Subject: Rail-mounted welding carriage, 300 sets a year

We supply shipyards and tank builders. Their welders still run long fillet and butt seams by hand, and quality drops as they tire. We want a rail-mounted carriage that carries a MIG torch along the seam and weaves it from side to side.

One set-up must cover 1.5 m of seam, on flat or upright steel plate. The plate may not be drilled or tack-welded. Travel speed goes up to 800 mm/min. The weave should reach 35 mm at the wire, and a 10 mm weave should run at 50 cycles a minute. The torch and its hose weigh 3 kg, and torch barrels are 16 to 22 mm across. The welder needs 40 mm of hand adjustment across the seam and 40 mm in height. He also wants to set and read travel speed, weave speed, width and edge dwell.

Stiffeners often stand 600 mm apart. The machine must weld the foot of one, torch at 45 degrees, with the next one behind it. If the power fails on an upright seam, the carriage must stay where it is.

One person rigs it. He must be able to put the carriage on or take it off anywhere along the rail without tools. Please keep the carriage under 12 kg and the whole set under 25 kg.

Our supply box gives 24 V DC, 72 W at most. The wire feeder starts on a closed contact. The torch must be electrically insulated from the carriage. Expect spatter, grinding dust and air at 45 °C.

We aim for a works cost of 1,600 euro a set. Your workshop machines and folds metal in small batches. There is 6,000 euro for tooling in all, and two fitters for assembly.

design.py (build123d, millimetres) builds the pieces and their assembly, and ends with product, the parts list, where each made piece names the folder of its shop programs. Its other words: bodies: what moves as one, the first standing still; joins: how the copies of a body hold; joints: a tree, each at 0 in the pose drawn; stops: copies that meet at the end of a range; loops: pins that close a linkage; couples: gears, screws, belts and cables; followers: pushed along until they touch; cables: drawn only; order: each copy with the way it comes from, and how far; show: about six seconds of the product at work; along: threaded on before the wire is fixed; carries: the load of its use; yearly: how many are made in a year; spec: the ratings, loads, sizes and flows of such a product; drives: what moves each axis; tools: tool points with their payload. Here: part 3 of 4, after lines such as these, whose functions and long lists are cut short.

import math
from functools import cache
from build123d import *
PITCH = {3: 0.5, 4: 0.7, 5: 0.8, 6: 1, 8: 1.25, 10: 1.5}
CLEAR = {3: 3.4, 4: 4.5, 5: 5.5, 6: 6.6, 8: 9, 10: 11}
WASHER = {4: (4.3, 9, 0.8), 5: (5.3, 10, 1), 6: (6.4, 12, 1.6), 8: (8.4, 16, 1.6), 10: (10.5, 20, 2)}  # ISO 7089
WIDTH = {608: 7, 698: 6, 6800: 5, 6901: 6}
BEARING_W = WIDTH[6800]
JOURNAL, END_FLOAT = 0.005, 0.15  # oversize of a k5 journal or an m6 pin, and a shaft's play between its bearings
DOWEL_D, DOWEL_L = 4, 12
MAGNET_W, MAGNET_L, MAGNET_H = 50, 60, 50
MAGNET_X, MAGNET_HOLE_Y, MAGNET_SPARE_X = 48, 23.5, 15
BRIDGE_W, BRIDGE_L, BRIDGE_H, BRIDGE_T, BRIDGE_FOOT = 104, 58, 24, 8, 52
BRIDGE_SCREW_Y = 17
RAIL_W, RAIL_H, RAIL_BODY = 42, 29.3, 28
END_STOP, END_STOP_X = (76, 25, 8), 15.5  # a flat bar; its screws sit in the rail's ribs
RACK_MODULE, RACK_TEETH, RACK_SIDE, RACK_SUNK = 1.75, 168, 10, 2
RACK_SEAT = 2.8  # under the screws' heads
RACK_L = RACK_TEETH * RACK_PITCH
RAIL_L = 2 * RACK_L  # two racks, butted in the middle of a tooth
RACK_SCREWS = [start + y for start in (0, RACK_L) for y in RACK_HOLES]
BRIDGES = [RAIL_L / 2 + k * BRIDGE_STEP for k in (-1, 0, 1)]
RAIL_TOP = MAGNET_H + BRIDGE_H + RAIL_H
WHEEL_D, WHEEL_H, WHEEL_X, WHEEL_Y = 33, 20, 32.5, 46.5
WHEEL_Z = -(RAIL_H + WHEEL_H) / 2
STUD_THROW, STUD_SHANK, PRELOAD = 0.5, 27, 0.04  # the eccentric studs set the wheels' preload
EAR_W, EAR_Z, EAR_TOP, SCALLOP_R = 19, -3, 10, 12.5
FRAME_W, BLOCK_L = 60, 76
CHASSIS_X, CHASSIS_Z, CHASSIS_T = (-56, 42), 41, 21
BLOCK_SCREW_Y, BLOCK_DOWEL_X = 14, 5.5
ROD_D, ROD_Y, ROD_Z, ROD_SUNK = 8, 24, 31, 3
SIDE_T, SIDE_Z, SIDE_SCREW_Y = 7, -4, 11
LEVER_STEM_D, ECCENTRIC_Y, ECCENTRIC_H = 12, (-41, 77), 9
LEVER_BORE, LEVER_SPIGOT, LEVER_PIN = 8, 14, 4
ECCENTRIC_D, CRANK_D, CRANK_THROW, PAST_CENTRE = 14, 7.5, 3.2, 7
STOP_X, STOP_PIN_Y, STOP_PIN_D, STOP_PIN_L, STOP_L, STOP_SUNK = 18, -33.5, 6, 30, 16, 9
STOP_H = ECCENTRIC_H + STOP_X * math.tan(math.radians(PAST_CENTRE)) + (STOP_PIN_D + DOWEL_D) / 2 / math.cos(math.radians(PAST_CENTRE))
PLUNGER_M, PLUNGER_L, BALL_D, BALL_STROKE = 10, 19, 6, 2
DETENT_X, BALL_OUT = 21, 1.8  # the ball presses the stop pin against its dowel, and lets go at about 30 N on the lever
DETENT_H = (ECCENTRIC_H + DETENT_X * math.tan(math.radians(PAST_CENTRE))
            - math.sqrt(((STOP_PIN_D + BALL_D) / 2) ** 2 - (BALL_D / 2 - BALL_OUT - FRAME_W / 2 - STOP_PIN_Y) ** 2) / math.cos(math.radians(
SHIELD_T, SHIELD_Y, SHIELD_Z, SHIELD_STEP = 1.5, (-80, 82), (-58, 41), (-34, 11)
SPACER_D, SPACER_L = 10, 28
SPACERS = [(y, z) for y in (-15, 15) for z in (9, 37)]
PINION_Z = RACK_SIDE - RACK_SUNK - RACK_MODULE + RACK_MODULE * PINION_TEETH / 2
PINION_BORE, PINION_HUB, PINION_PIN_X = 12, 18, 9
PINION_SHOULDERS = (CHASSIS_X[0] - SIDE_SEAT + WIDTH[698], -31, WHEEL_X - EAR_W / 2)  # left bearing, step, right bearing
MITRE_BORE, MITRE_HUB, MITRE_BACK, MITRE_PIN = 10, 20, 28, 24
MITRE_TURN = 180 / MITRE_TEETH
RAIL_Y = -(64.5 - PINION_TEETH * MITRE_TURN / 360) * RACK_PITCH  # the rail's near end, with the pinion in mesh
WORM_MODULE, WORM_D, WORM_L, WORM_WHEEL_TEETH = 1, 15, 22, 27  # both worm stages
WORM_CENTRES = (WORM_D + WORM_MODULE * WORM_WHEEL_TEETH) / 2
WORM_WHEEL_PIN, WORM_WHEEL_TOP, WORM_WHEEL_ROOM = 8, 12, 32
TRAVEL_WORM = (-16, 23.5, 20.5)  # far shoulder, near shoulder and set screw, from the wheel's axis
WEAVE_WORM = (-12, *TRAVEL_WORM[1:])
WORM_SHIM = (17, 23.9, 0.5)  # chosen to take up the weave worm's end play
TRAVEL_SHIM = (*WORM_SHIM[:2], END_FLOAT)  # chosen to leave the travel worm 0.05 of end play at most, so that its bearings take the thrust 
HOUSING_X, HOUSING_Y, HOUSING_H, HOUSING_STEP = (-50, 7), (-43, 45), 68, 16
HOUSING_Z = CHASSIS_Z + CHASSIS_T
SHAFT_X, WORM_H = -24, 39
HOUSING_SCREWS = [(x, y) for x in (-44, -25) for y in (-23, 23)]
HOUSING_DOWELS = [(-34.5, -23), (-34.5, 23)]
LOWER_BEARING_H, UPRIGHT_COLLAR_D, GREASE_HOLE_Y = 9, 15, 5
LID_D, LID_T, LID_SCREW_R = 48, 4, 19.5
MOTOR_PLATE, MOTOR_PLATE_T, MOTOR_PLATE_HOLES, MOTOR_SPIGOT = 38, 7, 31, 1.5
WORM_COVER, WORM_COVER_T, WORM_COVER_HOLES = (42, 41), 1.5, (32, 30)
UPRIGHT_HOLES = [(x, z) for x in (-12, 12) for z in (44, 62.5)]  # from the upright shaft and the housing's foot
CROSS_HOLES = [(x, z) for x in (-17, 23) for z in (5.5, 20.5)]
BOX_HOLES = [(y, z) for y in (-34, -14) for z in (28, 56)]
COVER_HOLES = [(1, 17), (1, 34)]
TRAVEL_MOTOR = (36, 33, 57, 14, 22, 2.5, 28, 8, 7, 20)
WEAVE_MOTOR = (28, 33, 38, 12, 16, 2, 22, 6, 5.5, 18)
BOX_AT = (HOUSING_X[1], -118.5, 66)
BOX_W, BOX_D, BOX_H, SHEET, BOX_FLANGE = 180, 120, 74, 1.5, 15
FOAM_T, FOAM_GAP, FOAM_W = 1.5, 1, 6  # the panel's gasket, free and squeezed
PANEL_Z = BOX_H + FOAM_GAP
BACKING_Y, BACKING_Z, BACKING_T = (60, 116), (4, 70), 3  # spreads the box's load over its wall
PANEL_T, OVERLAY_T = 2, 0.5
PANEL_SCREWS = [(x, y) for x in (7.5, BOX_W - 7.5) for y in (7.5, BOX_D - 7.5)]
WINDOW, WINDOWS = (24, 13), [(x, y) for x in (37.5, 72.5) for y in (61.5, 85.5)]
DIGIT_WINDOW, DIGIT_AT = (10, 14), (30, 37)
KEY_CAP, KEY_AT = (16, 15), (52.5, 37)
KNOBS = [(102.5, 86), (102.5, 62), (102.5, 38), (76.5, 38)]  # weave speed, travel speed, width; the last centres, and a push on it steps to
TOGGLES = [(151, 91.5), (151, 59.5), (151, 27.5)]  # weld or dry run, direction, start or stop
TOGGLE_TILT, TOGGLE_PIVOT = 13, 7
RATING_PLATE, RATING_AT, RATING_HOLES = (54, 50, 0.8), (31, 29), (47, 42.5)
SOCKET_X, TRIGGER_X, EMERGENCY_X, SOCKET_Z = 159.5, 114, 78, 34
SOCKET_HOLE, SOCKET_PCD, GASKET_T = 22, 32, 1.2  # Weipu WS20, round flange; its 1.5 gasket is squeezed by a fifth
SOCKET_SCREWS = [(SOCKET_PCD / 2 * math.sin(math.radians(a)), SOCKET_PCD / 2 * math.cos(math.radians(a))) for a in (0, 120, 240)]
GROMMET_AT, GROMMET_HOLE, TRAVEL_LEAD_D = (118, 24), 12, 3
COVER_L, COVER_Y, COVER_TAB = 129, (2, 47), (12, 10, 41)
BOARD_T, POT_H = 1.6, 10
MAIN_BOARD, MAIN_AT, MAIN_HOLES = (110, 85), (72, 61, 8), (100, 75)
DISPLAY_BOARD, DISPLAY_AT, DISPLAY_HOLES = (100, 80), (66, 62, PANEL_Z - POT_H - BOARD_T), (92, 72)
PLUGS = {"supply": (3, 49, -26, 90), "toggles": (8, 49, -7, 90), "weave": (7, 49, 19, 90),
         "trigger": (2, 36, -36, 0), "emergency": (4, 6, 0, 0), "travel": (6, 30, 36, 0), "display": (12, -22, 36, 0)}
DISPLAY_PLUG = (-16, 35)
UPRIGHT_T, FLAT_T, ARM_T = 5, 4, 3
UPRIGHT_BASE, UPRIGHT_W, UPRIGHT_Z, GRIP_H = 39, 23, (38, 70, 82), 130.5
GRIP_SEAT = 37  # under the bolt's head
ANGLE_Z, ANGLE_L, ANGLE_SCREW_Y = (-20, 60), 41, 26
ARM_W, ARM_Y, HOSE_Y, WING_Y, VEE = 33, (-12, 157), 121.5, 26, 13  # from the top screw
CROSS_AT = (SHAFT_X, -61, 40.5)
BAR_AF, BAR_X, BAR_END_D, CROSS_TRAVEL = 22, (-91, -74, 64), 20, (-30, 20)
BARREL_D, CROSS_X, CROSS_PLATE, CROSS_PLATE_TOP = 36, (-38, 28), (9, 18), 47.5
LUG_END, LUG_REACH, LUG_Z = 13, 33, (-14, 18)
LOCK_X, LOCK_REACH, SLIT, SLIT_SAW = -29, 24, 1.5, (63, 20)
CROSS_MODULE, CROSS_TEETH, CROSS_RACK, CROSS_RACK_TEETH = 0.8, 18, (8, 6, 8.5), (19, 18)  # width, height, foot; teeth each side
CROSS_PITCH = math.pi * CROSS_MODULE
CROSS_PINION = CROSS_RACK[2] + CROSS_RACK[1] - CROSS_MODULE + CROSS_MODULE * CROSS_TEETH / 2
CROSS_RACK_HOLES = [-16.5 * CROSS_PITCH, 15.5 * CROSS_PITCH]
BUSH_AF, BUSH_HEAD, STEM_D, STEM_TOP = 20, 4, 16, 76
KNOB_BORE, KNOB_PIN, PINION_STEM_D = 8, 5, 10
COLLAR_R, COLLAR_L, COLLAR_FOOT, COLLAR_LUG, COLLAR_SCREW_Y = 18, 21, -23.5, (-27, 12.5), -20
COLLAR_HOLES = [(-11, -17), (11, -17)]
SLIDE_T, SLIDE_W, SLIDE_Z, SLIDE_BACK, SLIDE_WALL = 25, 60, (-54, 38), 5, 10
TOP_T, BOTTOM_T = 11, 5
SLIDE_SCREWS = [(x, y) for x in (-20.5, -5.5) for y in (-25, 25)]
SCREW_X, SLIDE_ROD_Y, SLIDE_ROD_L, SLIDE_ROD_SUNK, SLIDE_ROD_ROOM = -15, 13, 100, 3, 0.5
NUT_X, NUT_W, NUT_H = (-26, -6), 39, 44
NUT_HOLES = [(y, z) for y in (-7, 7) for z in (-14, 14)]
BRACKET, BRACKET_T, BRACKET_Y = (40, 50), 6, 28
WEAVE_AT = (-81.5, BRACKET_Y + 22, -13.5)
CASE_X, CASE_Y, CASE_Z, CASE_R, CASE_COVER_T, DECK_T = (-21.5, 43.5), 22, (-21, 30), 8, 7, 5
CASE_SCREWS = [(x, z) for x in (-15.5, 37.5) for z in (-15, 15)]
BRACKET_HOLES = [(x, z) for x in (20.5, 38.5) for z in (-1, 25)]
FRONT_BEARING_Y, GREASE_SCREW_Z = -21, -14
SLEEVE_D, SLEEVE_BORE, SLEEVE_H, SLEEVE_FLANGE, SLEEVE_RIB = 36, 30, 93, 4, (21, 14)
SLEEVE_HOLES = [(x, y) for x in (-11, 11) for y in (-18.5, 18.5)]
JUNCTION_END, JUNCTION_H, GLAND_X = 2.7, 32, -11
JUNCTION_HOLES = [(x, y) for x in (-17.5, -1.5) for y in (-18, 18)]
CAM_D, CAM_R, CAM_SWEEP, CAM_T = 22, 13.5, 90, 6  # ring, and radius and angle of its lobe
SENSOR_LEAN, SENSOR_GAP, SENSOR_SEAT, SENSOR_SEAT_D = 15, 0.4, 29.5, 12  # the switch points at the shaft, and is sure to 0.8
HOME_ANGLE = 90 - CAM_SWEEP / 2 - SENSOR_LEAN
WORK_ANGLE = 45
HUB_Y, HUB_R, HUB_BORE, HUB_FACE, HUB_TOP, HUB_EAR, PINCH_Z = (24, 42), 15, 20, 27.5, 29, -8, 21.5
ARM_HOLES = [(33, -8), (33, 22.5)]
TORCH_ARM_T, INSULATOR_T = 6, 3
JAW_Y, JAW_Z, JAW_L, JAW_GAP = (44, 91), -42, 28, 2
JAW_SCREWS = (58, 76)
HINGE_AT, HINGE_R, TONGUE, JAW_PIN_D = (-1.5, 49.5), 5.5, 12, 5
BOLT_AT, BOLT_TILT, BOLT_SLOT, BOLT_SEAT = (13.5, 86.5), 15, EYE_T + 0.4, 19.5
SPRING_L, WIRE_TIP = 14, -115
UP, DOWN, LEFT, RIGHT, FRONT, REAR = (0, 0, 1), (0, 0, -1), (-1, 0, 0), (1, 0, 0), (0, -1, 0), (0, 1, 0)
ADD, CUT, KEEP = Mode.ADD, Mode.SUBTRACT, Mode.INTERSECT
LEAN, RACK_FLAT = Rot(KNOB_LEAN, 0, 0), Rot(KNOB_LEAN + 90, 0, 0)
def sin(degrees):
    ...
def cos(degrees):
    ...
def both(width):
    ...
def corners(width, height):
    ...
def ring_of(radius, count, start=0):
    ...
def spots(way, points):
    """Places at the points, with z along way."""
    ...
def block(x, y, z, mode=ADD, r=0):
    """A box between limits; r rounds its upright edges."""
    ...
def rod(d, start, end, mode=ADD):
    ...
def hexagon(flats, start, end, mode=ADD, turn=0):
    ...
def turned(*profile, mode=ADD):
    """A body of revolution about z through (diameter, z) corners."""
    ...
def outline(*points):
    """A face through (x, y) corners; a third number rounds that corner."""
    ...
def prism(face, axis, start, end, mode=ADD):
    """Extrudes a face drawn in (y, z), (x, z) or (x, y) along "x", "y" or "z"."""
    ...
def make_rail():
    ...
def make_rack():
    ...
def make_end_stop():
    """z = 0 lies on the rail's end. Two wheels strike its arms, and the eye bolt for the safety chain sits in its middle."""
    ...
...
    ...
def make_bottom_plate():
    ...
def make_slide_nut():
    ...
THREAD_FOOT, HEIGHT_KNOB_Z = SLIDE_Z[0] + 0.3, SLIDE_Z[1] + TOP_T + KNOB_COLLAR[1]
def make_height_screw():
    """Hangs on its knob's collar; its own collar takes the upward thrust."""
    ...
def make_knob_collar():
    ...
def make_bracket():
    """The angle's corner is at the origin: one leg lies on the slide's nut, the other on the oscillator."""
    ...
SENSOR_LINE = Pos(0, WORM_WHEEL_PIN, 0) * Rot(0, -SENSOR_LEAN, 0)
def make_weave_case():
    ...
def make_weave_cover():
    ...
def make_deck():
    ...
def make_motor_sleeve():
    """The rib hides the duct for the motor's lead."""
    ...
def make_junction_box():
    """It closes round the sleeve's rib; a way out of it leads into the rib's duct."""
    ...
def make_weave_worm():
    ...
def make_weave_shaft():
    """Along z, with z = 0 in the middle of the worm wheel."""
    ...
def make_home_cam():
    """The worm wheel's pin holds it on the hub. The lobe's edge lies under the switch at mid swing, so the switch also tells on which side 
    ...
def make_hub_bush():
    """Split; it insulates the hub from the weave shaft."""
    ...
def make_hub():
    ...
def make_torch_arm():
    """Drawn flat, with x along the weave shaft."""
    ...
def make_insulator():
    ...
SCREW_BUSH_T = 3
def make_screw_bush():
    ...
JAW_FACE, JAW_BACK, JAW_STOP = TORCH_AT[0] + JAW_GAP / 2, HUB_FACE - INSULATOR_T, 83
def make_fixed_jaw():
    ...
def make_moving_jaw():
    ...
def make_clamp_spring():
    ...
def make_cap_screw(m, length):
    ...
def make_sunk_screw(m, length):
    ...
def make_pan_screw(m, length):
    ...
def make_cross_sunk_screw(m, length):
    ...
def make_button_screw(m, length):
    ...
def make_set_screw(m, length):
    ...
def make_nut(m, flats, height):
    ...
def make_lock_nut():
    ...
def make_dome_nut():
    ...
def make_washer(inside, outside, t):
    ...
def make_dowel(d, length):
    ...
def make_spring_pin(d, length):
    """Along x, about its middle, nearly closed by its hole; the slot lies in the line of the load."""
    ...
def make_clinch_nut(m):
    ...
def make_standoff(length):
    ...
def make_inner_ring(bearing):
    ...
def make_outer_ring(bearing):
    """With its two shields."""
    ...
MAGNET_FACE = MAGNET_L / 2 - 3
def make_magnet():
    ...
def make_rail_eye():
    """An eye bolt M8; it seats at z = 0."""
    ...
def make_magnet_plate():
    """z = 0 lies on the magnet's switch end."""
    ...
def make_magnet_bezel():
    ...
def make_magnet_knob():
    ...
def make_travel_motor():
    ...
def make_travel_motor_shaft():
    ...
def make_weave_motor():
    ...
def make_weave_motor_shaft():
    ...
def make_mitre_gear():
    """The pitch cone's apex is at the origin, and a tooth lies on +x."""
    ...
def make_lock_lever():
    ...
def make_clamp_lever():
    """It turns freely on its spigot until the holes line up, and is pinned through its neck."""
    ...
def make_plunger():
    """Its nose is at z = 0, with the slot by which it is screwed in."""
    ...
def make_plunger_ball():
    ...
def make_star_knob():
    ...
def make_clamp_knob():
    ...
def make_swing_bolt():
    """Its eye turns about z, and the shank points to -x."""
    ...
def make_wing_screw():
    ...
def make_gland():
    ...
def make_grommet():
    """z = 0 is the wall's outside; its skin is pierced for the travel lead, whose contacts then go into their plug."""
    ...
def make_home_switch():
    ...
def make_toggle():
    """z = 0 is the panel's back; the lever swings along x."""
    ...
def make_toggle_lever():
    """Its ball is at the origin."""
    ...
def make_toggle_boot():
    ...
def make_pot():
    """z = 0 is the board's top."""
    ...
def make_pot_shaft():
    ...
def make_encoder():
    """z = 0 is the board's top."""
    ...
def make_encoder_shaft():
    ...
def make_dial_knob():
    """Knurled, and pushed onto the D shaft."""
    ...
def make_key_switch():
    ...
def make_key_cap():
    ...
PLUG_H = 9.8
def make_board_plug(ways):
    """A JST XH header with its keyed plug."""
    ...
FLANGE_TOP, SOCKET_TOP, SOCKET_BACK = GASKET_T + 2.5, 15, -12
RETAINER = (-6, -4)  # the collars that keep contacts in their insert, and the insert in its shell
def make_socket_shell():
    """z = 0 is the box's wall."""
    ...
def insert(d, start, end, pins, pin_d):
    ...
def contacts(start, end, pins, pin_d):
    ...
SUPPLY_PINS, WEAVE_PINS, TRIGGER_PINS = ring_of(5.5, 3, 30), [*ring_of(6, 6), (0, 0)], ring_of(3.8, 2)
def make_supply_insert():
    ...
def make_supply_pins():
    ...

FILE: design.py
def make_weave_insert():
    return insert(19, SOCKET_BACK, 6, WEAVE_PINS, 1.5)


def make_weave_pins():
    return contacts(SOCKET_BACK - 5, 6, WEAVE_PINS, 1.5)


def make_trigger_shell():
    with BuildPart() as shell:
        turned((13.2, -8), (16, -8), (16, 0), (19, 0), (19, 1.5), (18, 2), (16, 2), (16, 8.5), (15.2, 9), (13.2, 9))
        block(both(2), (-7, -5.6), (2, 9))  # key
        rod(14.2, *RETAINER, CUT)
    return shell.part


def make_trigger_insert():
    return insert(13.2, -8, 2, TRIGGER_PINS, 2)


def make_trigger_pins():
    return contacts(-12, 7.5, TRIGGER_PINS, 2)


EMERGENCY_BACK, EMERGENCY_NUT = -40, 4


def make_emergency_button():
    """z = 0 is the box's wall; the collar is the head's yellow ground."""
    with BuildPart() as button:
        turned((0, EMERGENCY_BACK), (20, EMERGENCY_BACK), (20, -12), (22, -12), (22, 0), (34, 0), (34, 3), (14, 3), (14, 12), (0, 12))
    return button.part


def make_emergency_head():
    with BuildPart() as head:
        turned((0, 12), (14, 12), (14, 8), (22, 8), (30, 13), (30, 19), (25, 23), (0, 23))
    return head.part


PLUG_END, BOOT_END = 50, 62


def make_weave_plug():
    with BuildPart() as plug:
        turned((24, 8), (27, 8), (28, 9), (28, 13), (26.5, 13.5), (26.5, 15), (28, 15.5), (28, 21), (26, 23), (22, 23), (22, 25), (24, 26), (24, 39), (21, 42), (17, 43),
               (17, PLUG_END), (7, PLUG_END), (7, SOCKET_TOP), (24, SOCKET_TOP))
        hexagon(19, 44, PLUG_END - 1)
        rod(7, 43, PLUG_END, CUT)
        with PolarLocations(14.2, 30):
            rod(1, 15, 22, CUT)
        with PolarLocations(12.2, 30):
            rod(1, 28, 37, CUT)
    return plug.part


def make_plug_boot():
    with BuildPart() as boot:
        turned((7, PLUG_END), (14, PLUG_END), (11, BOOT_END), (7, BOOT_END))
    return boot.part


def dust_cap(centre, tab, normal):
    """The flange's gasket, with the cap that hangs open on its strap."""
    lid = Plane(centre, x_dir=Vector(tab).project_to_plane(Plane((0, 0, 0), z_dir=normal)), z_dir=normal)
    root = Plane((-19 * cos(30), 19 * sin(30), GASKET_T / 2), x_dir=(-cos(30), sin(30), 0), z_dir=DOWN)
    end = lid.from_local_coords((-15, 0, -1.1))
    path = Edge.make_bezier(root.origin, root.origin + root.x_dir * 11, end - lid.x_dir * 13, end)
    with BuildPart() as cap:
        sections = []
        for f in (k / 12 for k in range(13)):
            square = Plane(path @ f, z_dir=path % f)
            across = (root.y_dir * (1 - f) + lid.y_dir * f).project_to_plane(Plane((0, 0, 0), z_dir=square.z_dir))
            sections.append(Plane(square.origin, x_dir=across, z_dir=square.z_dir) * Wire.make_rect(8, GASKET_T - 0.2))
        add(Solid.make_loft(sections))
        turned((SOCKET_HOLE, 0), (40, 0), (40, GASKET_T), (SOCKET_HOLE, GASKET_T))
        with Locations(*SOCKET_SCREWS):
            rod(CLEAR[3], 0, GASKET_T, CUT)
        with Locations(lid.location):
            turned((0, -0.4), (26, -0.4), (27, 0), (31, 0), (32, -0.5), (32, -2), (28.5, -2), (28.5, -8), (24, -8), (24, -2), (0, -2))
            prism(outline((14, -6), (26, -3.5, 3), (26, 3.5, 3), (14, 6)), "z", -1.8, -0.3)
    return cap.part


def make_supply_cap():
    return dust_cap((-17, -11, 27), (11, -27, 10), (-0.45, 0.15, 0.88))


def make_weave_cap():
    return dust_cap((-27, 0, 30), (4, -16, 19), (-0.85, 0.5, 0.15))


# Places


def fitted(frame, way, points):
    return [frame * spot for spot in spots(way, points)]


def turned_to(origin, x, z):
    return Plane(origin, x_dir=x, z_dir=z).location


def worm_stage(frame, turn):
    """Places of the wheel, of the motor's axis and of the worm, which is turned to mesh; in frame the wheel's axis is z and the worm lies at +y, along x."""
    line = frame * turned_to((0, WORM_CENTRES, 0), FRONT, RIGHT)
    return frame * Rot(0, 0, turn), line, line * Rot(0, 0, WORM_WHEEL_TEETH * (turn - 90) % 360)


TRACK = Pos(0, RAIL_Y, 0)
RAIL_ENDS = [TRACK * turned_to((0, y, RAIL_TOP - RAIL_H / 2), x, way) for y, x, way in ((0, RIGHT, FRONT), (RAIL_L, LEFT, REAR))]
MAGNETS = [TRACK * Pos(x, y, 0) for y in BRIDGES for x in both(2 * MAGNET_X)]
MAGNET_ENDS = [place * turned_to((0, MAGNET_FACE, MAGNET_H / 2), LEFT, REAR) for place in MAGNETS]
CARRIAGE = Pos(0, 0, RAIL_TOP)
CHASSIS, HOUSING = CARRIAGE * Pos(0, 0, CHASSIS_Z), CARRIAGE * Pos(0, 0, HOUSING_Z)
EARS = [(x, y) for x in (WHEEL_X, -WHEEL_X) for y in both(2 * WHEEL_Y)]
WHEELS = [CARRIAGE * Pos(x, y, WHEEL_Z) * Rot(0, 0, 180 * (y < 0)) * Pos(0, -STUD_THROW, 0) for x, y in EARS]
WHEEL_BEARINGS = [place * Pos(0, 0, z) for place in WHEELS for z in (0, WHEEL_H - BEARING_W)]
ECCENTRIC = CHASSIS * turned_to((0, 0, ECCENTRIC_H), (cos(PAST_CENTRE), 0, sin(PAST_CENTRE)), REAR)
SIDE_X = CHASSIS_X[0] - SIDE_T
DETENT = CHASSIS * turned_to((DETENT_X, -FRAME_W / 2, DETENT_H), RIGHT, FRONT)
PINION = CARRIAGE * turned_to((0, 0, PINION_Z), DOWN, RIGHT) * Rot(0, 0, MITRE_TURN)
PINION_BEARINGS = [PINION * Pos(0, 0, z) for z in (PINION_SHOULDERS[0] - WIDTH[698], PINION_SHOULDERS[2])]
MITRES = [CARRIAGE * Pos(SHAFT_X, 0, PINION_Z), PINION * Pos(0, 0, SHAFT_X) * Rot(0, 180, 0)]
UPRIGHT_SHAFT, TRAVEL_LINE, TRAVEL_SCREW = worm_stage(HOUSING * Pos(SHAFT_X, 0, WORM_H), 0)
UPRIGHT_FOOT, UPRIGHT_TOP = CHASSIS * Pos(SHAFT_X, 0, LOWER_BEARING_H), UPRIGHT_SHAFT * Pos(0, 0, WORM_WHEEL_TOP)
WORM_COVER_SCREWS = fitted(HOUSING, LEFT, [(HOUSING_X[0] - WORM_COVER_T, WORM_CENTRES + y, WORM_H + z) for y, z in corners(*WORM_COVER_HOLES)])
MOTOR_SEAT = TRAVEL_LINE * Pos(0, 0, HOUSING_X[1] - SHAFT_X)
TRAVEL_FACE = Pos(0, 0, HOUSING_X[1] - SHAFT_X + MOTOR_PLATE_T) * Rot(180, 0, 0)
BOX = CARRIAGE * Pos(BOX_AT)
PANEL, PANEL_FACE = BOX * Pos(0, 0, PANEL_Z), PANEL_T + OVERLAY_T
MAIN, DISPLAY = BOX * Pos(MAIN_AT), BOX * Pos(DISPLAY_AT)
DIALS = [PANEL * Pos(x, y, -POT_H) for x, y in KNOBS]
*POTS, ENCODER = DIALS
SWITCHES = [PANEL * Pos(x, y, 0) * Rot(0, 0, 90) for x, y in TOGGLES]
SUPPLY, TRIGGER, EMERGENCY = (BOX * turned_to((x, 0, SOCKET_Z), RIGHT, FRONT) for x in (SOCKET_X, TRIGGER_X, EMERGENCY_X))
OUTLET = BOX * turned_to((SOCKET_X, BOX_D, SOCKET_Z), LEFT, REAR)
PLUG_AT = {name: MAIN * Pos(x, y, BOARD_T) * Rot(0, 0, turn) for name, (_, x, y, turn) in PLUGS.items()}
RIBBON_PLUG = DISPLAY * Pos(DISPLAY_PLUG) * Rot(180, 0, 0)
GROMMET = BOX * turned_to((GROMMET_AT[0], BOX_D, GROMMET_AT[1]), LEFT, REAR)
GRIP = HOUSING * turned_to((SHAFT_X, HOUSING_Y[1], GRIP_H), RIGHT, FRONT)
MAST_FOOT = HOUSING * Pos(SHAFT_X, HOUSING_Y[0], 0)
MAST = MAST_FOOT * MAST_HEAD
ARM = MAST * Pos(0, ANGLE_SCREW_Y, ANGLE_Z[1])
CLIP = ARM * Pos(0, HOSE_Y, ARM_T)
CROSS = CARRIAGE * Pos(CROSS_AT)
STEM, LOCK = (CROSS * LEAN * Pos(x, -reach, 0) for x, reach in ((0, CROSS_PINION), (LOCK_X, LOCK_REACH)))
CROSS_RACK_AT = CROSS * RACK_FLAT * Pos(0, 0, CROSS_RACK[2])
SLIDE = CROSS * Pos(BAR_X[1] - COLLAR_L, 0, 0)
HEIGHT_SCREW = SLIDE * Pos(SCREW_X, 0, 0)
STAR_KNOBS = [STEM * Pos(0, 0, STEM_TOP), HEIGHT_SCREW * Pos(0, 0, HEIGHT_KNOB_Z)]
WEAVE = SLIDE * Pos(WEAVE_AT)
WEAVE_SHAFT, WEAVE_LINE, WEAVE_SCREW = worm_stage(WEAVE * turned_to((0, 0, 0), UP, REAR), HOME_ANGLE)

WEAVE_BEARINGS = [WEAVE_SHAFT * Pos(0, 0, z) for z in (FRONT_BEARING_Y, WORM_WHEEL_TOP)]
DECK_TOP = CASE_Z[1] + DECK_T
WEAVE_FACE = Pos(0, 0, DECK_TOP) * Rot(180, 0, 0)
SENSOR = WEAVE * SENSOR_LINE * Pos(0, 0, CAM_R + SENSOR_GAP)
GLAND = WEAVE * Pos(GLAND_X, 0, DECK_TOP + JUNCTION_H)
TORCH = WEAVE * Rot(0, WORK_ANGLE, 0)
JAWS = TORCH * Pos(0, 0, JAW_Z)
SWING_BOLT = JAWS * Pos(BOLT_AT) * Rot(0, 0, -BOLT_TILT)
ON_BOLT = SWING_BOLT * Rot(0, -90, 0) * Pos(0, 0, BOLT_SEAT)
ARM_BACK = HUB_FACE + TORCH_ARM_T

if __name__ == "__main__":
    bridge, magnet, magnet_plate, magnet_bezel, magnet_knob = make_bridge(), make_magnet(), make_magnet_plate(), make_magnet_bezel(), make_magnet_knob()
    wheel, wheel_spacer, wheel_stud, lock_nut = make_wheel(), make_wheel_spacer(), make_wheel_stud(), make_lock_nut()
    guide_rod, shield_spacer, worm_wheel, mitre_gear = make_guide_rod(), make_shield_spacer(), make_worm_wheel(), make_mitre_gear()
    window, pot, pot_shaft, dial_knob = make_window(), make_pot(), make_pot_shaft(), make_dial_knob()
    toggle, toggle_lever, toggle_boot, socket_shell = make_toggle(), make_toggle_lever(), make_toggle_boot(), make_socket_shell()
    wing_screw, star_knob, screw_bush, dowel = make_wing_screw(), make_star_knob(), make_screw_bush(), make_dowel(DOWEL_D, DOWEL_L)
    assembly = Compound(children=[
        TRACK * Pos(0, 0, RAIL_TOP - RAIL_H) * make_rail(),  # Rail-1
        *[TRACK * Pos(0, y, RAIL_TOP - RACK_SUNK) * make_rack() for y in (0, RACK_L)],  # Rack
        *[TRACK * Pos(0, y, RAIL_TOP - RACK_SUNK + RACK_SEAT) * make_cap_screw(3, 8) for y in RACK_SCREWS],  # Rack screw
        *[p * make_end_stop() for p in RAIL_ENDS],  # End stop
        *[p * Pos(x, 0, END_STOP[2]) * make_cap_screw(5, 20) for p in RAIL_ENDS for x in both(2 * END_STOP_X)],  # End stop screw
        *[p * Pos(0, 0, END_STOP[2]) * make_rail_eye() for p in RAIL_ENDS],  # Rail eye
        *[TRACK * Pos(0, y, MAGNET_H) * bridge for y in BRIDGES],  # Bridge
        *[p * make_cap_screw(6, 25) for p in fitted(TRACK, DOWN, [(0, y + v, MAGNET_H + 7) for y in BRIDGES for v in both(2 * BRIDGE_SCREW_Y)])],  # Bridge screw
        *[p * magnet for p in MAGNETS],  # Magnet
        *[p * magnet_plate for p in MAGNET_ENDS],  # Magnet plate
        *[p * magnet_bezel for p in MAGNET_ENDS],  # Magnet bezel
        *[p * magnet_knob for p in MAGNET_ENDS],  # Magnet knob
        *[p * Pos(0, y, MAGNET_H + BRIDGE_T) * make_cap_screw(4, 16) for p in MAGNETS for y in both(2 * MAGNET_HOLE_Y)],  # Magnet screw

        CHASSIS * make_chassis_plate(),  # Chassis plate-1
        *[CHASSIS * Pos(x, y, CHASSIS_T - DOWEL_L / 2) * dowel for x, y in HOUSING_DOWELS],  # Housing dowel
        *[CHASSIS * Pos(WHEEL_X + x, 0, -DOWEL_L / 2) * dowel for x in both(2 * BLOCK_DOWEL_X)],  # Block dowel
        *[p * make_dowel(DOWEL_D + JOURNAL, STOP_L) for p in fitted(CHASSIS, FRONT, [(x, STOP_SUNK - FRAME_W / 2, STOP_H) for x in (STOP_X, -STOP_X)])],  # Stop dowel
        DETENT * make_plunger(),  # Detent plunger-1
        DETENT * Pos(0, 0, BALL_OUT - BALL_D / 2) * make_plunger_ball(),  # Detent ball-1
        CARRIAGE * Pos(WHEEL_X, 0, 0) * make_fixed_block(),  # Fixed block-1
        *[CHASSIS * Pos(WHEEL_X, y, CHASSIS_T - 5.5) * make_cap_screw(5, 25) for y in both(2 * BLOCK_SCREW_Y)],  # Block screw
        CARRIAGE * make_carrier(),  # Carrier-1
        *[p * guide_rod for p in fitted(CARRIAGE, RIGHT, [(CHASSIS_X[0] - ROD_SUNK, y, ROD_Z) for y in both(2 * ROD_Y)])],  # Guide rod
        *[p * make_sunk_screw(4, 25) for p in fitted(CARRIAGE, RIGHT, [(WHEEL_X + EAR_W / 2, y, ROD_Z) for y in both(2 * ROD_Y)])],  # Long rod screw
        *[p * make_sunk_screw(4, 12) for p in fitted(CARRIAGE, LEFT, [(SIDE_X, y, ROD_Z) for y in both(2 * ROD_Y)])],  # Short rod screw
        CARRIAGE * Pos(CHASSIS_X[0], 0, 0) * make_side_plate(),  # Side plate-1
        *[p * make_sunk_screw(5, 16) for p in fitted(CHASSIS, LEFT, [(SIDE_X, y, CHASSIS_T / 2) for y in both(2 * SIDE_SCREW_Y)])],  # Side screw
        *[p * wheel for p in WHEELS],  # Wheel
        *[p * Pos(0, 0, BEARING_W) * wheel_spacer for p in WHEELS],  # Wheel spacer
        *[p * make_inner_ring(6800) for p in WHEEL_BEARINGS],  # Wheel bearing inner
        *[p * make_outer_ring(6800) for p in WHEEL_BEARINGS],  # Wheel bearing outer
        *[p * wheel_stud for p in WHEELS],  # Wheel stud
        *[CARRIAGE * Pos(x, y, EAR_TOP) * make_washer(*WASHER[8]) for x, y in EARS],  # Stud washer
        *[CARRIAGE * Pos(x, y, EAR_TOP + WASHER[8][2]) * lock_nut for x, y in EARS],  # Stud nut
        ECCENTRIC * make_eccentric_shaft(),  # Eccentric shaft-1
        ECCENTRIC * Pos((STOP_PIN_L - ECCENTRIC_D) / 2, 0, STOP_PIN_Y) * make_spring_pin(STOP_PIN_D, STOP_PIN_L),  # Stop pin-1
        ECCENTRIC * Pos(0, 0, ECCENTRIC_Y[1]) * Rot(0, 0, 180) * make_clamp_lever(),  # Clamp lever-1
        ECCENTRIC * Pos(0, 0, ECCENTRIC_Y[1] + LEVER_PIN) * make_spring_pin(3, 12),  # Lever pin-1
        CARRIAGE * turned_to((SIDE_X - SPACER_L - SHIELD_T, 0, 0), REAR, RIGHT) * make_shield(),  # Shield-1
        *[p * shield_spacer for p in fitted(CARRIAGE, LEFT, [(SIDE_X, y, z) for y, z in SPACERS])],  # Shield spacer
        *[p * make_cap_screw(4, 35) for p in fitted(CARRIAGE, LEFT, [(SIDE_X - SPACER_L - SHIELD_T, y, z) for y, z in SPACERS])],  # Shield screw

        HOUSING * make_gear_housing(),  # Gear housing-1
        *[p * make_cap_screw(5, 25) for p in fitted(CHASSIS, DOWN, [(x, y, 5.5) for x, y in HOUSING_SCREWS])],  # Housing screw
        HOUSING * Pos(SHAFT_X, 0, HOUSING_H) * make_lid(),  # Lid-1
        *[HOUSING * Pos(SHAFT_X + x, y, HOUSING_H) * make_cross_sunk_screw(3, 10) for x, y in ring_of(LID_SCREW_R, 4)],  # Lid screw
        HOUSING * turned_to((HOUSING_X[0], WORM_CENTRES, WORM_H), FRONT, LEFT) * make_worm_cover(),  # Worm cover-1
        *[p * make_washer(*WASHER[4]) for p in WORM_COVER_SCREWS],  # Worm cover washer
        *[p * Pos(0, 0, WASHER[4][2]) * make_pan_screw(4, 8) for p in WORM_COVER_SCREWS],  # Worm cover screw
        MOTOR_SEAT * make_motor_plate(),  # Motor plate-1
        *[MOTOR_SEAT * Pos(x, y, MOTOR_PLATE_T) * make_cap_screw(4, 12) for x, y in corners(MOTOR_PLATE_HOLES, MOTOR_PLATE_HOLES)],  # Motor plate screw
        TRAVEL_LINE * TRAVEL_FACE * make_travel_motor(),  # Travel motor-1
        TRAVEL_SCREW * TRAVEL_FACE * make_travel_motor_shaft(),  # Travel motor shaft-1
        *[p * make_cap_screw(3, 10) for p in fitted(MOTOR_SEAT, DOWN, [(x, y, 3.2) for x, y in ring_of(TRAVEL_MOTOR[6] / 2, 4, 45)])],  # Travel motor screw
        TRAVEL_SCREW * make_travel_worm(),  # Travel worm-1
        TRAVEL_SCREW * turned_to((TRAVEL_MOTOR[8] - TRAVEL_MOTOR[7] / 2 + 5, 0, TRAVEL_WORM[2]), UP, RIGHT) * make_set_screw(4, 5),  # Travel set screw-1
        TRAVEL_LINE * Pos(0, 0, TRAVEL_WORM[0] - WIDTH[608]) * make_inner_ring(608),  # Travel tip bearing inner-1
        TRAVEL_LINE * Pos(0, 0, TRAVEL_WORM[0] - WIDTH[608]) * make_outer_ring(608),  # Travel tip bearing outer-1
        TRAVEL_LINE * Pos(0, 0, TRAVEL_WORM[1]) * make_inner_ring(6901),  # Travel hub bearing inner-1
        TRAVEL_LINE * Pos(0, 0, TRAVEL_WORM[1]) * make_outer_ring(6901),  # Travel hub bearing outer-1
        TRAVEL_LINE * Pos(0, 0, TRAVEL_WORM[1] + WIDTH[6901]) * make_washer(*TRAVEL_SHIM),  # Travel shim-1
        *[p * worm_wheel for p in (UPRIGHT_SHAFT, WEAVE_SHAFT)],  # Worm wheel
        *[p * Pos(0, 0, WORM_WHEEL_PIN) * make_spring_pin(3, 22) for p in (UPRIGHT_SHAFT, WEAVE_SHAFT)],  # Worm wheel pin
        UPRIGHT_SHAFT * make_upright_shaft(),  # Upright shaft-1
        UPRIGHT_FOOT * make_inner_ring(6901),  # Upright foot bearing inner-1
        UPRIGHT_FOOT * make_outer_ring(6901),  # Upright foot bearing outer-1
        UPRIGHT_TOP * make_inner_ring(6800),  # Upright bearing inner-1
        UPRIGHT_TOP * make_outer_ring(6800),  # Upright bearing outer-1
        *[p * mitre_gear for p in MITRES],  # Mitre gear
        *[p * Pos(0, 0, MITRE_PIN) * make_spring_pin(3, 20) for p in MITRES],  # Mitre pin
        PINION * make_pinion_shaft(),  # Pinion shaft-1
        PINION * make_pinion(),  # Pinion-1
        PINION * Pos(0, 0, PINION_PIN_X) * make_spring_pin(3, 18),  # Pinion pin-1
        *[p * make_inner_ring(698) for p in PINION_BEARINGS],  # Pinion bearing inner
        *[p * make_outer_ring(698) for p in PINION_BEARINGS],  # Pinion bearing outer

        BOX * make_box(),  # Box-1
        BOX * turned_to((0, SHEET, 0), RIGHT, FRONT) * make_box_front(),  # Box front-1
        BOX * turned_to((0, BOX_D, 0), RIGHT, FRONT) * make_box_rear(),  # Box rear-1
        BOX * turned_to((SHEET, 0, 0), REAR, RIGHT) * make_backing_plate(),  # Backing plate-1
        *[p * make_cap_screw(5, 12) for p in fitted(HOUSING, RIGHT, [(HOUSING_X[1] + SHEET + BACKING_T, y, z) for y, z in BOX_HOLES])],  # Box screw
        *[p * make_clinch_nut(3) for p in fitted(BOX, REAR, [(RATING_AT[0] + x, SHEET, RATING_AT[1] + z) for x, z in corners(*RATING_HOLES)])],  # Rating nut
        *[p * Pos(x, y, -SHEET) * Rot(180, 0, 0) * make_clinch_nut(3) for p in (SUPPLY, OUTLET) for x, y in SOCKET_SCREWS],  # Socket nut
        *[p * make_clinch_nut(4) for p in fitted(BOX, DOWN, [(x, y, BOX_H - SHEET) for x, y in PANEL_SCREWS])],  # Clinch nut
        *[MAIN * Pos(x, y, -MAIN_AT[2]) * make_standoff(MAIN_AT[2]) for x, y in corners(*MAIN_HOLES)],  # Floor standoff
        MAIN * make_main_board(),  # Main board-1
        *[MAIN * Pos(x, y, BOARD_T) * make_pan_screw(3, 6) for x, y in corners(*MAIN_HOLES)],  # Main board screw
        PLUG_AT["trigger"] * make_board_plug(2),  # Two-way plug-1
        PLUG_AT["supply"] * make_board_plug(3),  # Supply plug-1
        PLUG_AT["toggles"] * make_board_plug(8),  # Toggle plug-1
        PLUG_AT["travel"] * make_board_plug(6),  # Travel plug-1
        PLUG_AT["weave"] * make_board_plug(7),  # Oscillator plug-1
        PLUG_AT["emergency"] * make_board_plug(4),  # Emergency plug-1
        *[p * make_board_plug(12) for p in (PLUG_AT["display"], RIBBON_PLUG)],  # Display plug
        PANEL * make_panel(),  # Panel-1
        PANEL * Pos(0, 0, -FOAM_T) * make_panel_gasket(),  # Panel gasket-1
        PANEL * Pos(0, 0, PANEL_T) * make_overlay(),  # Overlay-1
        *[PANEL * Pos(x, y, PANEL_FACE) * make_pan_screw(4, 8) for x, y in PANEL_SCREWS],  # Panel screw
        *[PANEL * Pos(at) * window for at in WINDOWS],  # Window
        PANEL * Pos(DIGIT_AT) * make_digit_window(),  # Digit window-1
        *[p * make_standoff(POT_H + PANEL_T) for p in fitted(DISPLAY, DOWN, [(x, y, BOARD_T + POT_H + PANEL_T) for x, y in corners(*DISPLAY_HOLES)])],  # Panel standoff
        DISPLAY * make_display_board(),  # Display board-1
        *[p * make_pan_screw(3, 6) for p in fitted(DISPLAY, DOWN, [(x, y, 0) for x, y in corners(*DISPLAY_HOLES)])],  # Display board screw
        PANEL * Pos(*KEY_AT, -POT_H) * make_key_switch(),  # Pattern key-1
        PANEL * Pos(*KEY_AT, -POT_H) * make_key_cap(),  # Key cap-1
        *[p * pot for p in POTS],  # Potentiometer
        *[p * pot_shaft for p in POTS],  # Potentiometer shaft
        *[p * Pos(0, 0, POT_H + PANEL_FACE) * make_nut(7, 10, 2) for p in POTS],  # Potentiometer nut
        ENCODER * make_encoder(),  # Encoder-1
        ENCODER * make_encoder_shaft(),  # Encoder shaft-1
        *[p * Pos(0, 0, POT_H + 5.2) * dial_knob for p in DIALS],  # Dial knob
        *[p * toggle for p in SWITCHES],  # Toggle
        *[p * Pos(0, 0, TOGGLE_PIVOT) * Rot(0, TOGGLE_TILT, 0) * toggle_lever for p in SWITCHES],  # Toggle lever
        *[p * Pos(0, 0, PANEL_FACE) * make_nut(12, 17, 3) for p in SWITCHES],  # Toggle nut
        *[p * Pos(0, 0, PANEL_FACE + 3) * toggle_boot for p in SWITCHES],  # Toggle boot
        BOX * turned_to((RATING_AT[0], 0, RATING_AT[1]), RIGHT, FRONT) * make_rating_plate(),  # Rating plate-1
        *[p * make_pan_screw(3, 5) for p in fitted(BOX, FRONT, [(RATING_AT[0] + x, -RATING_PLATE[2], RATING_AT[1] + z) for x, z in corners(*RATING_HOLES)])],  # Rating screw
        SUPPLY * socket_shell,  # Supply socket-1
        SUPPLY * make_supply_insert(),  # Supply socket insert-1
        SUPPLY * make_supply_pins(),  # Supply socket pins-1
        SUPPLY * make_supply_cap(),  # Supply cap-1
        OUTLET * socket_shell,  # Weave socket-1
        OUTLET * make_weave_insert(),  # Weave socket insert-1
        OUTLET * make_weave_pins(),  # Weave socket pins-1
        OUTLET * make_weave_cap(),  # Weave cap-1
        *[p * Pos(x, y, FLANGE_TOP) * make_sunk_screw(3, 8) for p in (SUPPLY, OUTLET) for x, y in SOCKET_SCREWS],  # Socket screw
        OUTLET * make_weave_plug(),  # Weave plug-1
        OUTLET * make_plug_boot(),  # Plug boot-1
        TRIGGER * make_trigger_shell(),  # Trigger socket-1
        TRIGGER * make_trigger_insert(),  # Trigger socket insert-1
        TRIGGER * make_trigger_pins(),  # Trigger socket pins-1
        TRIGGER * Pos(0, 0, -SHEET - 2.5) * make_nut(16, 19, 2.5),  # Trigger socket nut-1
        EMERGENCY * make_emergency_button(),  # Emergency button-1
        EMERGENCY * make_emergency_head(),  # Emergency head-1
        EMERGENCY * Pos(0, 0, -SHEET - EMERGENCY_NUT) * make_nut(22, 27, EMERGENCY_NUT),  # Emergency nut-1
        GROMMET * make_grommet(),  # Grommet-1
        HOUSING * Pos(HOUSING_X[1], 0, HOUSING_H) * make_motor_cover(),  # Motor cover-1
        HOUSING * turned_to((HOUSING_X[1] + COVER_L - SHEET, 0, HOUSING_H), REAR, RIGHT) * make_cover_end(),  # Cover end-1
        *[HOUSING * Pos(x, y, HOUSING_H + SHEET) * make_washer(*WASHER[4]) for x, y in COVER_HOLES],  # Cover washer
        *[HOUSING * Pos(x, y, HOUSING_H + SHEET + WASHER[4][2]) * make_pan_screw(4, 8) for x, y in COVER_HOLES],  # Cover screw

        HOUSING * turned_to((SHAFT_X, HOUSING_Y[1] + UPRIGHT_T, 0), RIGHT, FRONT) * make_upright(),  # Upright-1
        *[p * make_cap_screw(5, 12) for p in fitted(HOUSING, REAR, [(SHAFT_X + x, HOUSING_Y[1] + UPRIGHT_T, z) for x, z in UPRIGHT_HOLES])],  # Upright screw
        GRIP * make_grip(),  # Grip-1
        GRIP * Pos(0, 0, GRIP_SEAT) * make_cap_screw(10, 55),  # Grip bolt-1
        GRIP * Pos(0, 0, -UPRIGHT_T - WASHER[10][2]) * make_washer(*WASHER[10]),  # Grip washer-1
        GRIP * Pos(0, 0, -UPRIGHT_T - WASHER[10][2]) * Rot(180, 0, 0) * make_dome_nut(),  # Dome nut-1
        MAST_FOOT * make_mast_foot(),  # Mast foot-1
        *[p * make_cap_screw(5, 12) for p in fitted(MAST_FOOT, FRONT, [(x, -FLAT_T, z) for x, z in UPRIGHT_HOLES if x < 0])],  # Mast foot screw
        MAST * make_mast_angle(),  # Mast angle-1
        *[p * make_nut(10, 16, 8.4) for p in (MAST * turned_to((0, FLAT_T, 0), RIGHT, REAR), ARM * turned_to((0, 0, -FLAT_T), RIGHT, DOWN))],  # Mast nut
        *[p * make_cap_screw(10, 20) for p in (MAST * turned_to((0, -FLAT_T, 0), RIGHT, FRONT), ARM * Pos(0, 0, ARM_T))],  # Mast screw
        ARM * make_mast_arm(),  # Mast arm-1
        *[p * make_nut(6, 10, 5.2) for p in fitted(CLIP, DOWN, [(0, y, -ARM_T) for y in both(2 * WING_Y)])],  # Clip nut
        CLIP * make_hose_clip(),  # Hose clip-1
        *[CLIP * Pos(0, y, ARM_T) * make_washer(6.4, 18, 1.6) for y in both(2 * WING_Y)],  # Wing washer
        *[CLIP * Pos(0, y, ARM_T + 1.6) * Rot(0, 0, turn) * wing_screw for y, turn in ((-WING_Y, 35), (WING_Y, 100))],  # Wing screw

        CROSS * make_cross_housing(),  # Cross housing-1
        *[p * make_cap_screw(4, 16) for p in fitted(CROSS, FRONT, [(x, CROSS_PLATE[0], z + HOUSING_Z - CROSS_AT[2]) for x, z in CROSS_HOLES])],  # Cross housing screw
        CROSS * turned_to((0, CROSS_PLATE[1], 0), RIGHT, REAR) * make_cap_screw(4, 10),  # Cross stop screw-1
        CROSS * make_cross_bar(),  # Cross bar-1
        CROSS_RACK_AT * make_cross_rack(),  # Cross rack-1
        *[CROSS_RACK_AT * Pos(x, 0, CROSS_RACK[1] - 3.5) * make_cap_screw(3, 8) for x in CROSS_RACK_HOLES],  # Cross rack screw
        STEM * make_cross_pinion(),  # Cross pinion-1
        STEM * Pos(0, 0, LUG_Z[1]) * make_pinion_bush(),  # Pinion bush-1
        STEM * Pos(0, 0, STEM_FOOT) * make_knob_stem(),  # Knob stem-1
        STEM * Pos(0, 0, STEM_PIN) * make_spring_pin(3, 16),  # Stem pin-1
        *[p * star_knob for p in STAR_KNOBS],  # Star knob
        *[p * Pos(0, 0, KNOB_PIN) * make_spring_pin(3, 16) for p in STAR_KNOBS],  # Knob pin
        LOCK * Pos(0, 0, LUG_Z[1]) * make_washer(*WASHER[6]),  # Lock washer-1
        LOCK * Pos(0, 0, LUG_Z[1] + WASHER[6][2]) * Rot(0, 0, -90) * make_lock_lever(),  # Lock lever-1
        CROSS * turned_to((BAR_X[0], 0, 0), UP, LEFT) * make_bar_washer(),  # Bar washer-1
        CROSS * turned_to((BAR_X[0] - BAR_WASHER_T, 0, 0), UP, LEFT) * make_sunk_screw(4, 12),  # Bar screw-1

        SLIDE * make_collar(),  # Collar-1
        SLIDE * Pos(COLLAR_L / 2, COLLAR_SCREW_Y, COLLAR_LUG[1]) * make_washer(*WASHER[6]),  # Collar washer-1
        SLIDE * Pos(COLLAR_L / 2, COLLAR_SCREW_Y, COLLAR_LUG[1] + WASHER[6][2]) * make_cap_screw(6, 25),  # Collar pinch screw-1
        SLIDE * make_slide_body(),  # Slide body-1
        *[p * make_sunk_screw(5, 16) for p in fitted(SLIDE, LEFT, [(-SLIDE_BACK, y, z) for y, z in COLLAR_HOLES])],  # Collar screw
        SLIDE * Pos(0, 0, SLIDE_Z[1]) * make_top_plate(),  # Top plate-1
        *[SLIDE * Pos(x, y, SLIDE_Z[1] + TOP_T - 3) * make_cap_screw(3, 16) for x, y in SLIDE_SCREWS],  # Top plate screw
        SLIDE * Pos(0, 0, SLIDE_Z[0]) * Rot(180, 0, 0) * make_bottom_plate(),  # Bottom plate-1
        *[p * make_button_screw(3, 12) for p in fitted(SLIDE, DOWN, [(x, y, SLIDE_Z[0] - BOTTOM_T) for x, y in SLIDE_SCREWS])],  # Bottom plate screw
        *[HEIGHT_SCREW * Pos(0, y, SLIDE_Z[0] - SLIDE_ROD_SUNK) * make_dowel(6, SLIDE_ROD_L) for y in both(2 * SLIDE_ROD_Y)],  # Slide rod
        SLIDE * make_slide_nut(),  # Slide nut-1
        HEIGHT_SCREW * make_height_screw(),  # Height screw-1
        HEIGHT_SCREW * Pos(0, 0, SLIDE_Z[1] + TOP_T) * make_knob_collar(),  # Knob collar-1
        SLIDE * Pos(NUT_X[0], BRACKET_Y, 0) * make_bracket(),  # Bracket-1
        *[p * make_cap_screw(4, 12) for p in fitted(SLIDE, LEFT, [(NUT_X[0] - BRACKET_T, y, z) for y, z in NUT_HOLES])],  # Nut screw
        *[p * make_cap_screw(4, 12) for p in fitted(WEAVE, FRONT, [(x, -CASE_Y - BRACKET_T, z) for x, z in BRACKET_HOLES])],  # Bracket screw

        WEAVE * make_weave_case(),  # Weave case-1
        WEAVE * turned_to((0, -CASE_Y, GREASE_SCREW_Z), RIGHT, FRONT) * make_button_screw(3, 6),  # Grease screw-1
        WEAVE * make_weave_cover(),  # Weave cover-1
        *[p * make_sunk_screw(3, 16) for p in fitted(WEAVE, REAR, [(x, CASE_Y, z) for x, z in CASE_SCREWS])],  # Weave cover screw
        WEAVE * Pos(0, 0, CASE_Z[1]) * make_deck(),  # Deck-1
        WEAVE_LINE * WEAVE_FACE * Rot(0, 0, 180) * make_weave_motor(),  # Weave motor-1
        WEAVE_SCREW * WEAVE_FACE * make_weave_motor_shaft(),  # Weave motor shaft-1
        *[p * make_sunk_screw(3, 10) for p in fitted(WEAVE, DOWN, [(WORM_CENTRES + x, y, CASE_Z[1]) for x, y in ring_of(WEAVE_MOTOR[6] / 2, 4, 45)])],  # Weave motor screw
        WEAVE_SCREW * make_weave_worm(),  # Weave worm-1
        WEAVE_SCREW * turned_to((WEAVE_MOTOR[8] - WEAVE_MOTOR[7] / 2 + 5, 0, WEAVE_WORM[2]), UP, RIGHT) * make_set_screw(4, 5),  # Weave set screw-1
        WEAVE_LINE * Pos(0, 0, WEAVE_WORM[0] - WIDTH[608]) * make_inner_ring(608),  # Weave tip bearing inner-1
        WEAVE_LINE * Pos(0, 0, WEAVE_WORM[0] - WIDTH[608]) * make_outer_ring(608),  # Weave tip bearing outer-1
        WEAVE_LINE * Pos(0, 0, WEAVE_WORM[1]) * make_inner_ring(6901),  # Weave hub bearing inner-1
        WEAVE_LINE * Pos(0, 0, WEAVE_WORM[1]) * make_outer_ring(6901),  # Weave hub bearing outer-1
        WEAVE_LINE * Pos(0, 0, WEAVE_WORM[1] + WIDTH[6901]) * make_washer(*WORM_SHIM),  # Worm shim-1
        WEAVE_SHAFT * make_weave_shaft(),  # Weave shaft-1
        *[p * make_inner_ring(6800) for p in WEAVE_BEARINGS],  # Weave bearing inner
        *[p * make_outer_ring(6800) for p in WEAVE_BEARINGS],  # Weave bearing outer
        WEAVE_SHAFT * Pos(0, 0, WORM_WHEEL_PIN - CAM_T / 2) * make_home_cam(),  # Home cam-1
        SENSOR * make_home_switch(),  # Home switch-1
        WEAVE * SENSOR_LINE * Pos(0, 0, SENSOR_SEAT) * make_nut(5, 8, 2.5),  # Home switch nut-1
        WEAVE * Pos(WORM_CENTRES, 0, DECK_TOP) * make_motor_sleeve(),  # Motor sleeve-1

        *[WEAVE * Pos(WORM_CENTRES + x, y, DECK_TOP + SLEEVE_FLANGE) * make_cap_screw(4, 16) for x, y in SLEEVE_HOLES],  # Sleeve screw
        WEAVE * Pos(0, 0, DECK_TOP) * make_junction_box(),  # Junction box-1
        *[WEAVE * Pos(x, y, DECK_TOP + JUNCTION_H - 3) * make_cap_screw(3, 40) for x, y in JUNCTION_HOLES],  # Junction screw
        GLAND * make_gland(),  # Gland-1

        WEAVE_SHAFT * make_hub_bush(),  # Hub bush-1
        WEAVE_SHAFT * Pos(0, 0, HUB_Y[1]) * make_sunk_screw(4, 12),  # Bush screw-1
        TORCH * make_hub(),  # Hub-1
        TORCH * turned_to((HUB_EAR, sum(HUB_Y) / 2, PINCH_Z), UP, LEFT) * make_cap_screw(6, 16),  # Hub pinch screw-1
        TORCH * turned_to((HUB_FACE, 0, 0), REAR, RIGHT) * make_torch_arm(),  # Torch arm-1
        *[p * make_washer(*WASHER[5]) for p in fitted(TORCH, RIGHT, [(ARM_BACK, y, z) for y, z in ARM_HOLES])],  # Arm washer
        *[p * make_cap_screw(5, 14) for p in fitted(TORCH, RIGHT, [(ARM_BACK + WASHER[5][2], y, z) for y, z in ARM_HOLES])],  # Arm screw
        JAWS * turned_to((JAW_BACK, 0, 0), REAR, RIGHT) * make_insulator(),  # Insulator-1
        *[p * screw_bush for p in fitted(JAWS, RIGHT, [(ARM_BACK, y, 0) for y in JAW_SCREWS])],  # Screw bush
        *[p * make_washer(*WASHER[5]) for p in fitted(JAWS, RIGHT, [(ARM_BACK + SCREW_BUSH_T, y, 0) for y in JAW_SCREWS])],  # Jaw washer
        *[p * make_cap_screw(5, 20) for p in fitted(JAWS, RIGHT, [(ARM_BACK + SCREW_BUSH_T + WASHER[5][2], y, 0) for y in JAW_SCREWS])],  # Jaw screw
        JAWS * make_fixed_jaw(),  # Fixed jaw-1
        JAWS * make_moving_jaw(),  # Moving jaw-1
        *[JAWS * Pos(at) * Rot(0, 90, 0) * Rot(90, 0, 0) * make_spring_pin(JAW_PIN_D, JAW_L) for at in (HINGE_AT, BOLT_AT)],  # Jaw pin
        SWING_BOLT * make_swing_bolt(),  # Swing bolt-1
        *[ON_BOLT * Pos(0, 0, z) * make_washer(*WASHER[6]) for z in (0, WASHER[6][2] + SPRING_L)],  # Clamp washer
        ON_BOLT * Pos(0, 0, WASHER[6][2]) * make_clamp_spring(),  # Clamp spring-1
        ON_BOLT * Pos(0, 0, 2 * WASHER[6][2] + SPRING_L) * make_clamp_knob(),  # Clamp knob-1
    ])


# The product


def point(frame, x=0, y=0, z=0):
    return [round(v, 3) for v in (frame * Pos(x, y, z)).position]


def heading(frame, way=UP):
    return [round(v, 5) for v in (frame * Pos(way)).position - frame.position]


def each(name, count):
    return [f"{name}-{k + 1}" for k in range(count)]


def one(*names):
    return [f"{name}-1" for name in names]


def rings(bearing, k=1):
    return [f"{bearing} bearing inner-{k}", f"{bearing} bearing outer-{k}"]


def made(name, material, finish, **more):
    return {name: {"folder": name.lower().replace(" ", "_"), "material": material, "finish": finish, **more}}


def bought(what, *names, **more):
    return {name: {"bought": what, **more} for name in names}


def screws(what, *names, finish="zinc steel"):
    return bought(what, *names, finish=finish)


def unit(what, name, material, finish, grams, *threads, **more):
    return bought(what, name, material=material, finish=finish, grams=grams, **({"threads": list(threads)} if threads else {}), **more)


def thread(male, d, start, end, pitch=None):
    ends = [p if isinstance(p, tuple) else (0, 0, p) for p in (start, end)]
    return {"male": male, "d": d, "pitch": pitch or PITCH[d], "from": ends[0], "to": ends[1]}


def ball_bearing(size, *names):
    return bought(f"BEARING {size}", *[f"{name} bearing {ring}" for name in names for ring in ("inner", "outer")])


def spring_pin(size, *names):
    return bought(f"slotted spring pin ISO 8752 {size}, heavy duty", *names, material="spring steel", finish=BLACKENED)


def motor_threads(sizes):
    return [thread(False, 3, (x, y, 0), (x, y, -7)) for x, y in ring_of(sizes[6] / 2, 4, 45)]


def hinge(name, on, moves, frame, span=None, way=UP, **more):
    return {"name": name, "type": "hinge", "on": on, "moves": moves, "at": point(frame), "axis": heading(frame, way), **({"range": span} if span else {}), **more}


def slide(name, on, moves, frame, way, span, **more):
    return {**hinge(name, on, moves, frame, span, way, **more), "type": "slide"}


def put(names, way=None, travel=40, **more):
    return {"put": [names] if isinstance(names, str) else names, **({"from": list(way), "travel": travel} if way else {}), **more}


def group(name, *steps):
    return {"group": name, "steps": list(steps)}


def run(body, frame, *points):
    """Points of a cable, each (x, y, z) or (x, y, z, direction) in frame."""
    return [[body, point(frame, *p[:3]), *[heading(frame, way) for way in p[3:]]] for p in points]


def lead(d, finish, *runs):
    return {"d": d, "finish": finish, "through": [p for part in runs for p in part]}


def to_plug(name, along=0):
    return run("carriage", PLUG_AT[name], (along, 0, PLUG_H, DOWN))


ALUMINIUM, EXTRUDED, STEEL, FLAT_STEEL, BRASS = "aluminium 6061-T6", "aluminium 6063-T6", "steel C45", "mild steel S235", "brass C360"
BLACK, BLACKENED, BLACK_PAINT, GREEN = "#1b1b1d anodised aluminium", "blackened steel", "black paint", "#3fbf3a paint"
MAGNET_UNIT = "switchable magnetic base 50 x 60 x 50, 600 N"
TRAVEL_UNIT = "planetary gear motor 36 mm, 24 V, 300 rpm, 0.9 N m, 1.5 A, with Hall encoder"
WEAVE_UNIT = "planetary gear motor 28 mm, 24 V, 60 rpm, 0.8 N m, 0.5 A, with Hall encoder"
POT_UNIT = "PCB potentiometer 9 mm, 10k linear, M7 bush, D shaft 15"
ENCODER_UNIT = "EC11 incremental encoder with push switch, 20 detents, M7 bush, D shaft 20"
DETENT_UNIT = "ball plunger M10 x 19, slotted nose, steel, heavy spring, 57 to 104 N"
TOGGLE_UNIT = "toggle switch KN3, M12 bush, on-on, 6 A 250 V, with boot"
KEY_UNIT = "tactile switch 12 x 12 x 7.3, surface mount, with 16 x 15 cap"
SUPPLY_UNIT, OUTLET_UNIT = "Weipu WS20 flange socket, 3 pins, 500 V 25 A", "Weipu WS20 flange socket, 7 contacts, 500 V 10 A"
PLUG_UNIT, TRIGGER_UNIT = "Weipu WS20 cable plug, 7 pins, 500 V 10 A", "GX16 panel socket, front mount, 2 pins, 125 V 7 A"
EMERGENCY_UNIT = "emergency stop button 22 mm, head 30 mm, latching, turn to release, 2 opening contacts, 24 V DC 3 A, 40 deep"
HEIGHT_RANGE = [SLIDE_Z[0] + NUT_H / 2, SLIDE_Z[1] - NUT_H / 2]
TRAVEL_RANGE = [RAIL_Y + end + side * (WHEEL_Y - STUD_THROW + WHEEL_D / 2) for end, side in ((0, 1), (RAIL_L, -1))]  # the wheels meet the end stops
CROSS_FEED, HEIGHT_FEED = -CROSS_PITCH * CROSS_TEETH / 360, -PITCH[8] / 360  # mm a degree
STEM_WAY, BOLT_WAY, TORCH_UP, TORCH_OUT = heading(STEM), heading(ON_BOLT), heading(TORCH), heading(TORCH, RIGHT)
DIAL_SHAFTS = [*each("Potentiometer shaft", 3), "Encoder shaft-1"]
BOARD_PLUGS = ("Two-way plug", "Supply plug", "Toggle plug", "Travel plug", "Oscillator plug", "Emergency plug")

product = {
    "name": "Rail-guided weaving welding carriage",
    "yearly": 300,
    "pieces": {
        **made("Rail", EXTRUDED, "aluminium"), **made("Rack", STEEL, "#c9a24a brass"), **made("Bridge", EXTRUDED, "aluminium"),  # the rack is yellow zinc
        **made("End stop", FLAT_STEEL, "zinc steel", threads=[thread(False, 8, 0, END_STOP[2])]),
        **made("Chassis plate", ALUMINIUM, BLACK), **made("Fixed block", STEEL, BLACKENED), **made("Carrier", STEEL, BLACKENED), **made("Side plate", STEEL, BLACKENED),
        **made("Wheel", BRASS, "brass"), **made("Wheel spacer", STEEL, BLACKENED), **made("Wheel stud", STEEL, BLACKENED),
        **made("Eccentric shaft", STEEL, BLACKENED), **made("Shield", "brass C260", "brass"), **made("Shield spacer", ALUMINIUM, BLACK),
        **made("Gear housing", ALUMINIUM, BLACK), **made("Lid", ALUMINIUM, BLACK), **made("Worm cover", "brass C260", "brass"), **made("Motor plate", ALUMINIUM, BLACK),
        **made("Travel worm", "alloy steel 42CrMo4", "steel"), **made("Upright shaft", STEEL, "steel"),
        **made("Pinion shaft", STEEL, BLACKENED), **made("Pinion", STEEL, BLACKENED),
        **made("Box", "steel DC01", GREEN), **made("Box front", "steel DC01", GREEN), **made("Box rear", "steel DC01", GREEN), **made("Backing plate", FLAT_STEEL, "zinc steel"),
        **made("Motor cover", "steel DC01", GREEN), **made("Cover end", "steel DC01", GREEN),
        **made("Panel gasket", "foam", "black rubber"), **made("Panel", "aluminium 5052-H32", "aluminium"), **made("Overlay", "PC", "#4a5362 plastic"),
        **made("Window", "acrylic", "#a8242e plastic"), **made("Digit window", "acrylic", "#a8242e plastic"), **made("Rating plate", "aluminium 5052-H32", "aluminium"),
        **made("Main board", "FR4", "green plastic"), **made("Display board", "FR4", "green plastic"),
        **made("Upright", FLAT_STEEL, BLACK_PAINT), **made("Grip", ALUMINIUM, BLACK), **made("Mast foot", FLAT_STEEL, BLACK_PAINT),
        **made("Mast angle", FLAT_STEEL, BLACK_PAINT), **made("Mast arm", FLAT_STEEL, BLACK_PAINT), **made("Hose clip", FLAT_STEEL, BLACK_PAINT),
        **made("Cross housing", ALUMINIUM, BLACK, threads=[thread(False, 18, *[tuple(point(LEAN, 0, -CROSS_PINION, LUG_Z[1] - z)) for z in (0, 11)], 1)]),
        **made("Cross bar", STEEL, BLACKENED), **made("Cross rack", BRASS, "brass"), **made("Cross pinion", STEEL, BLACKENED),
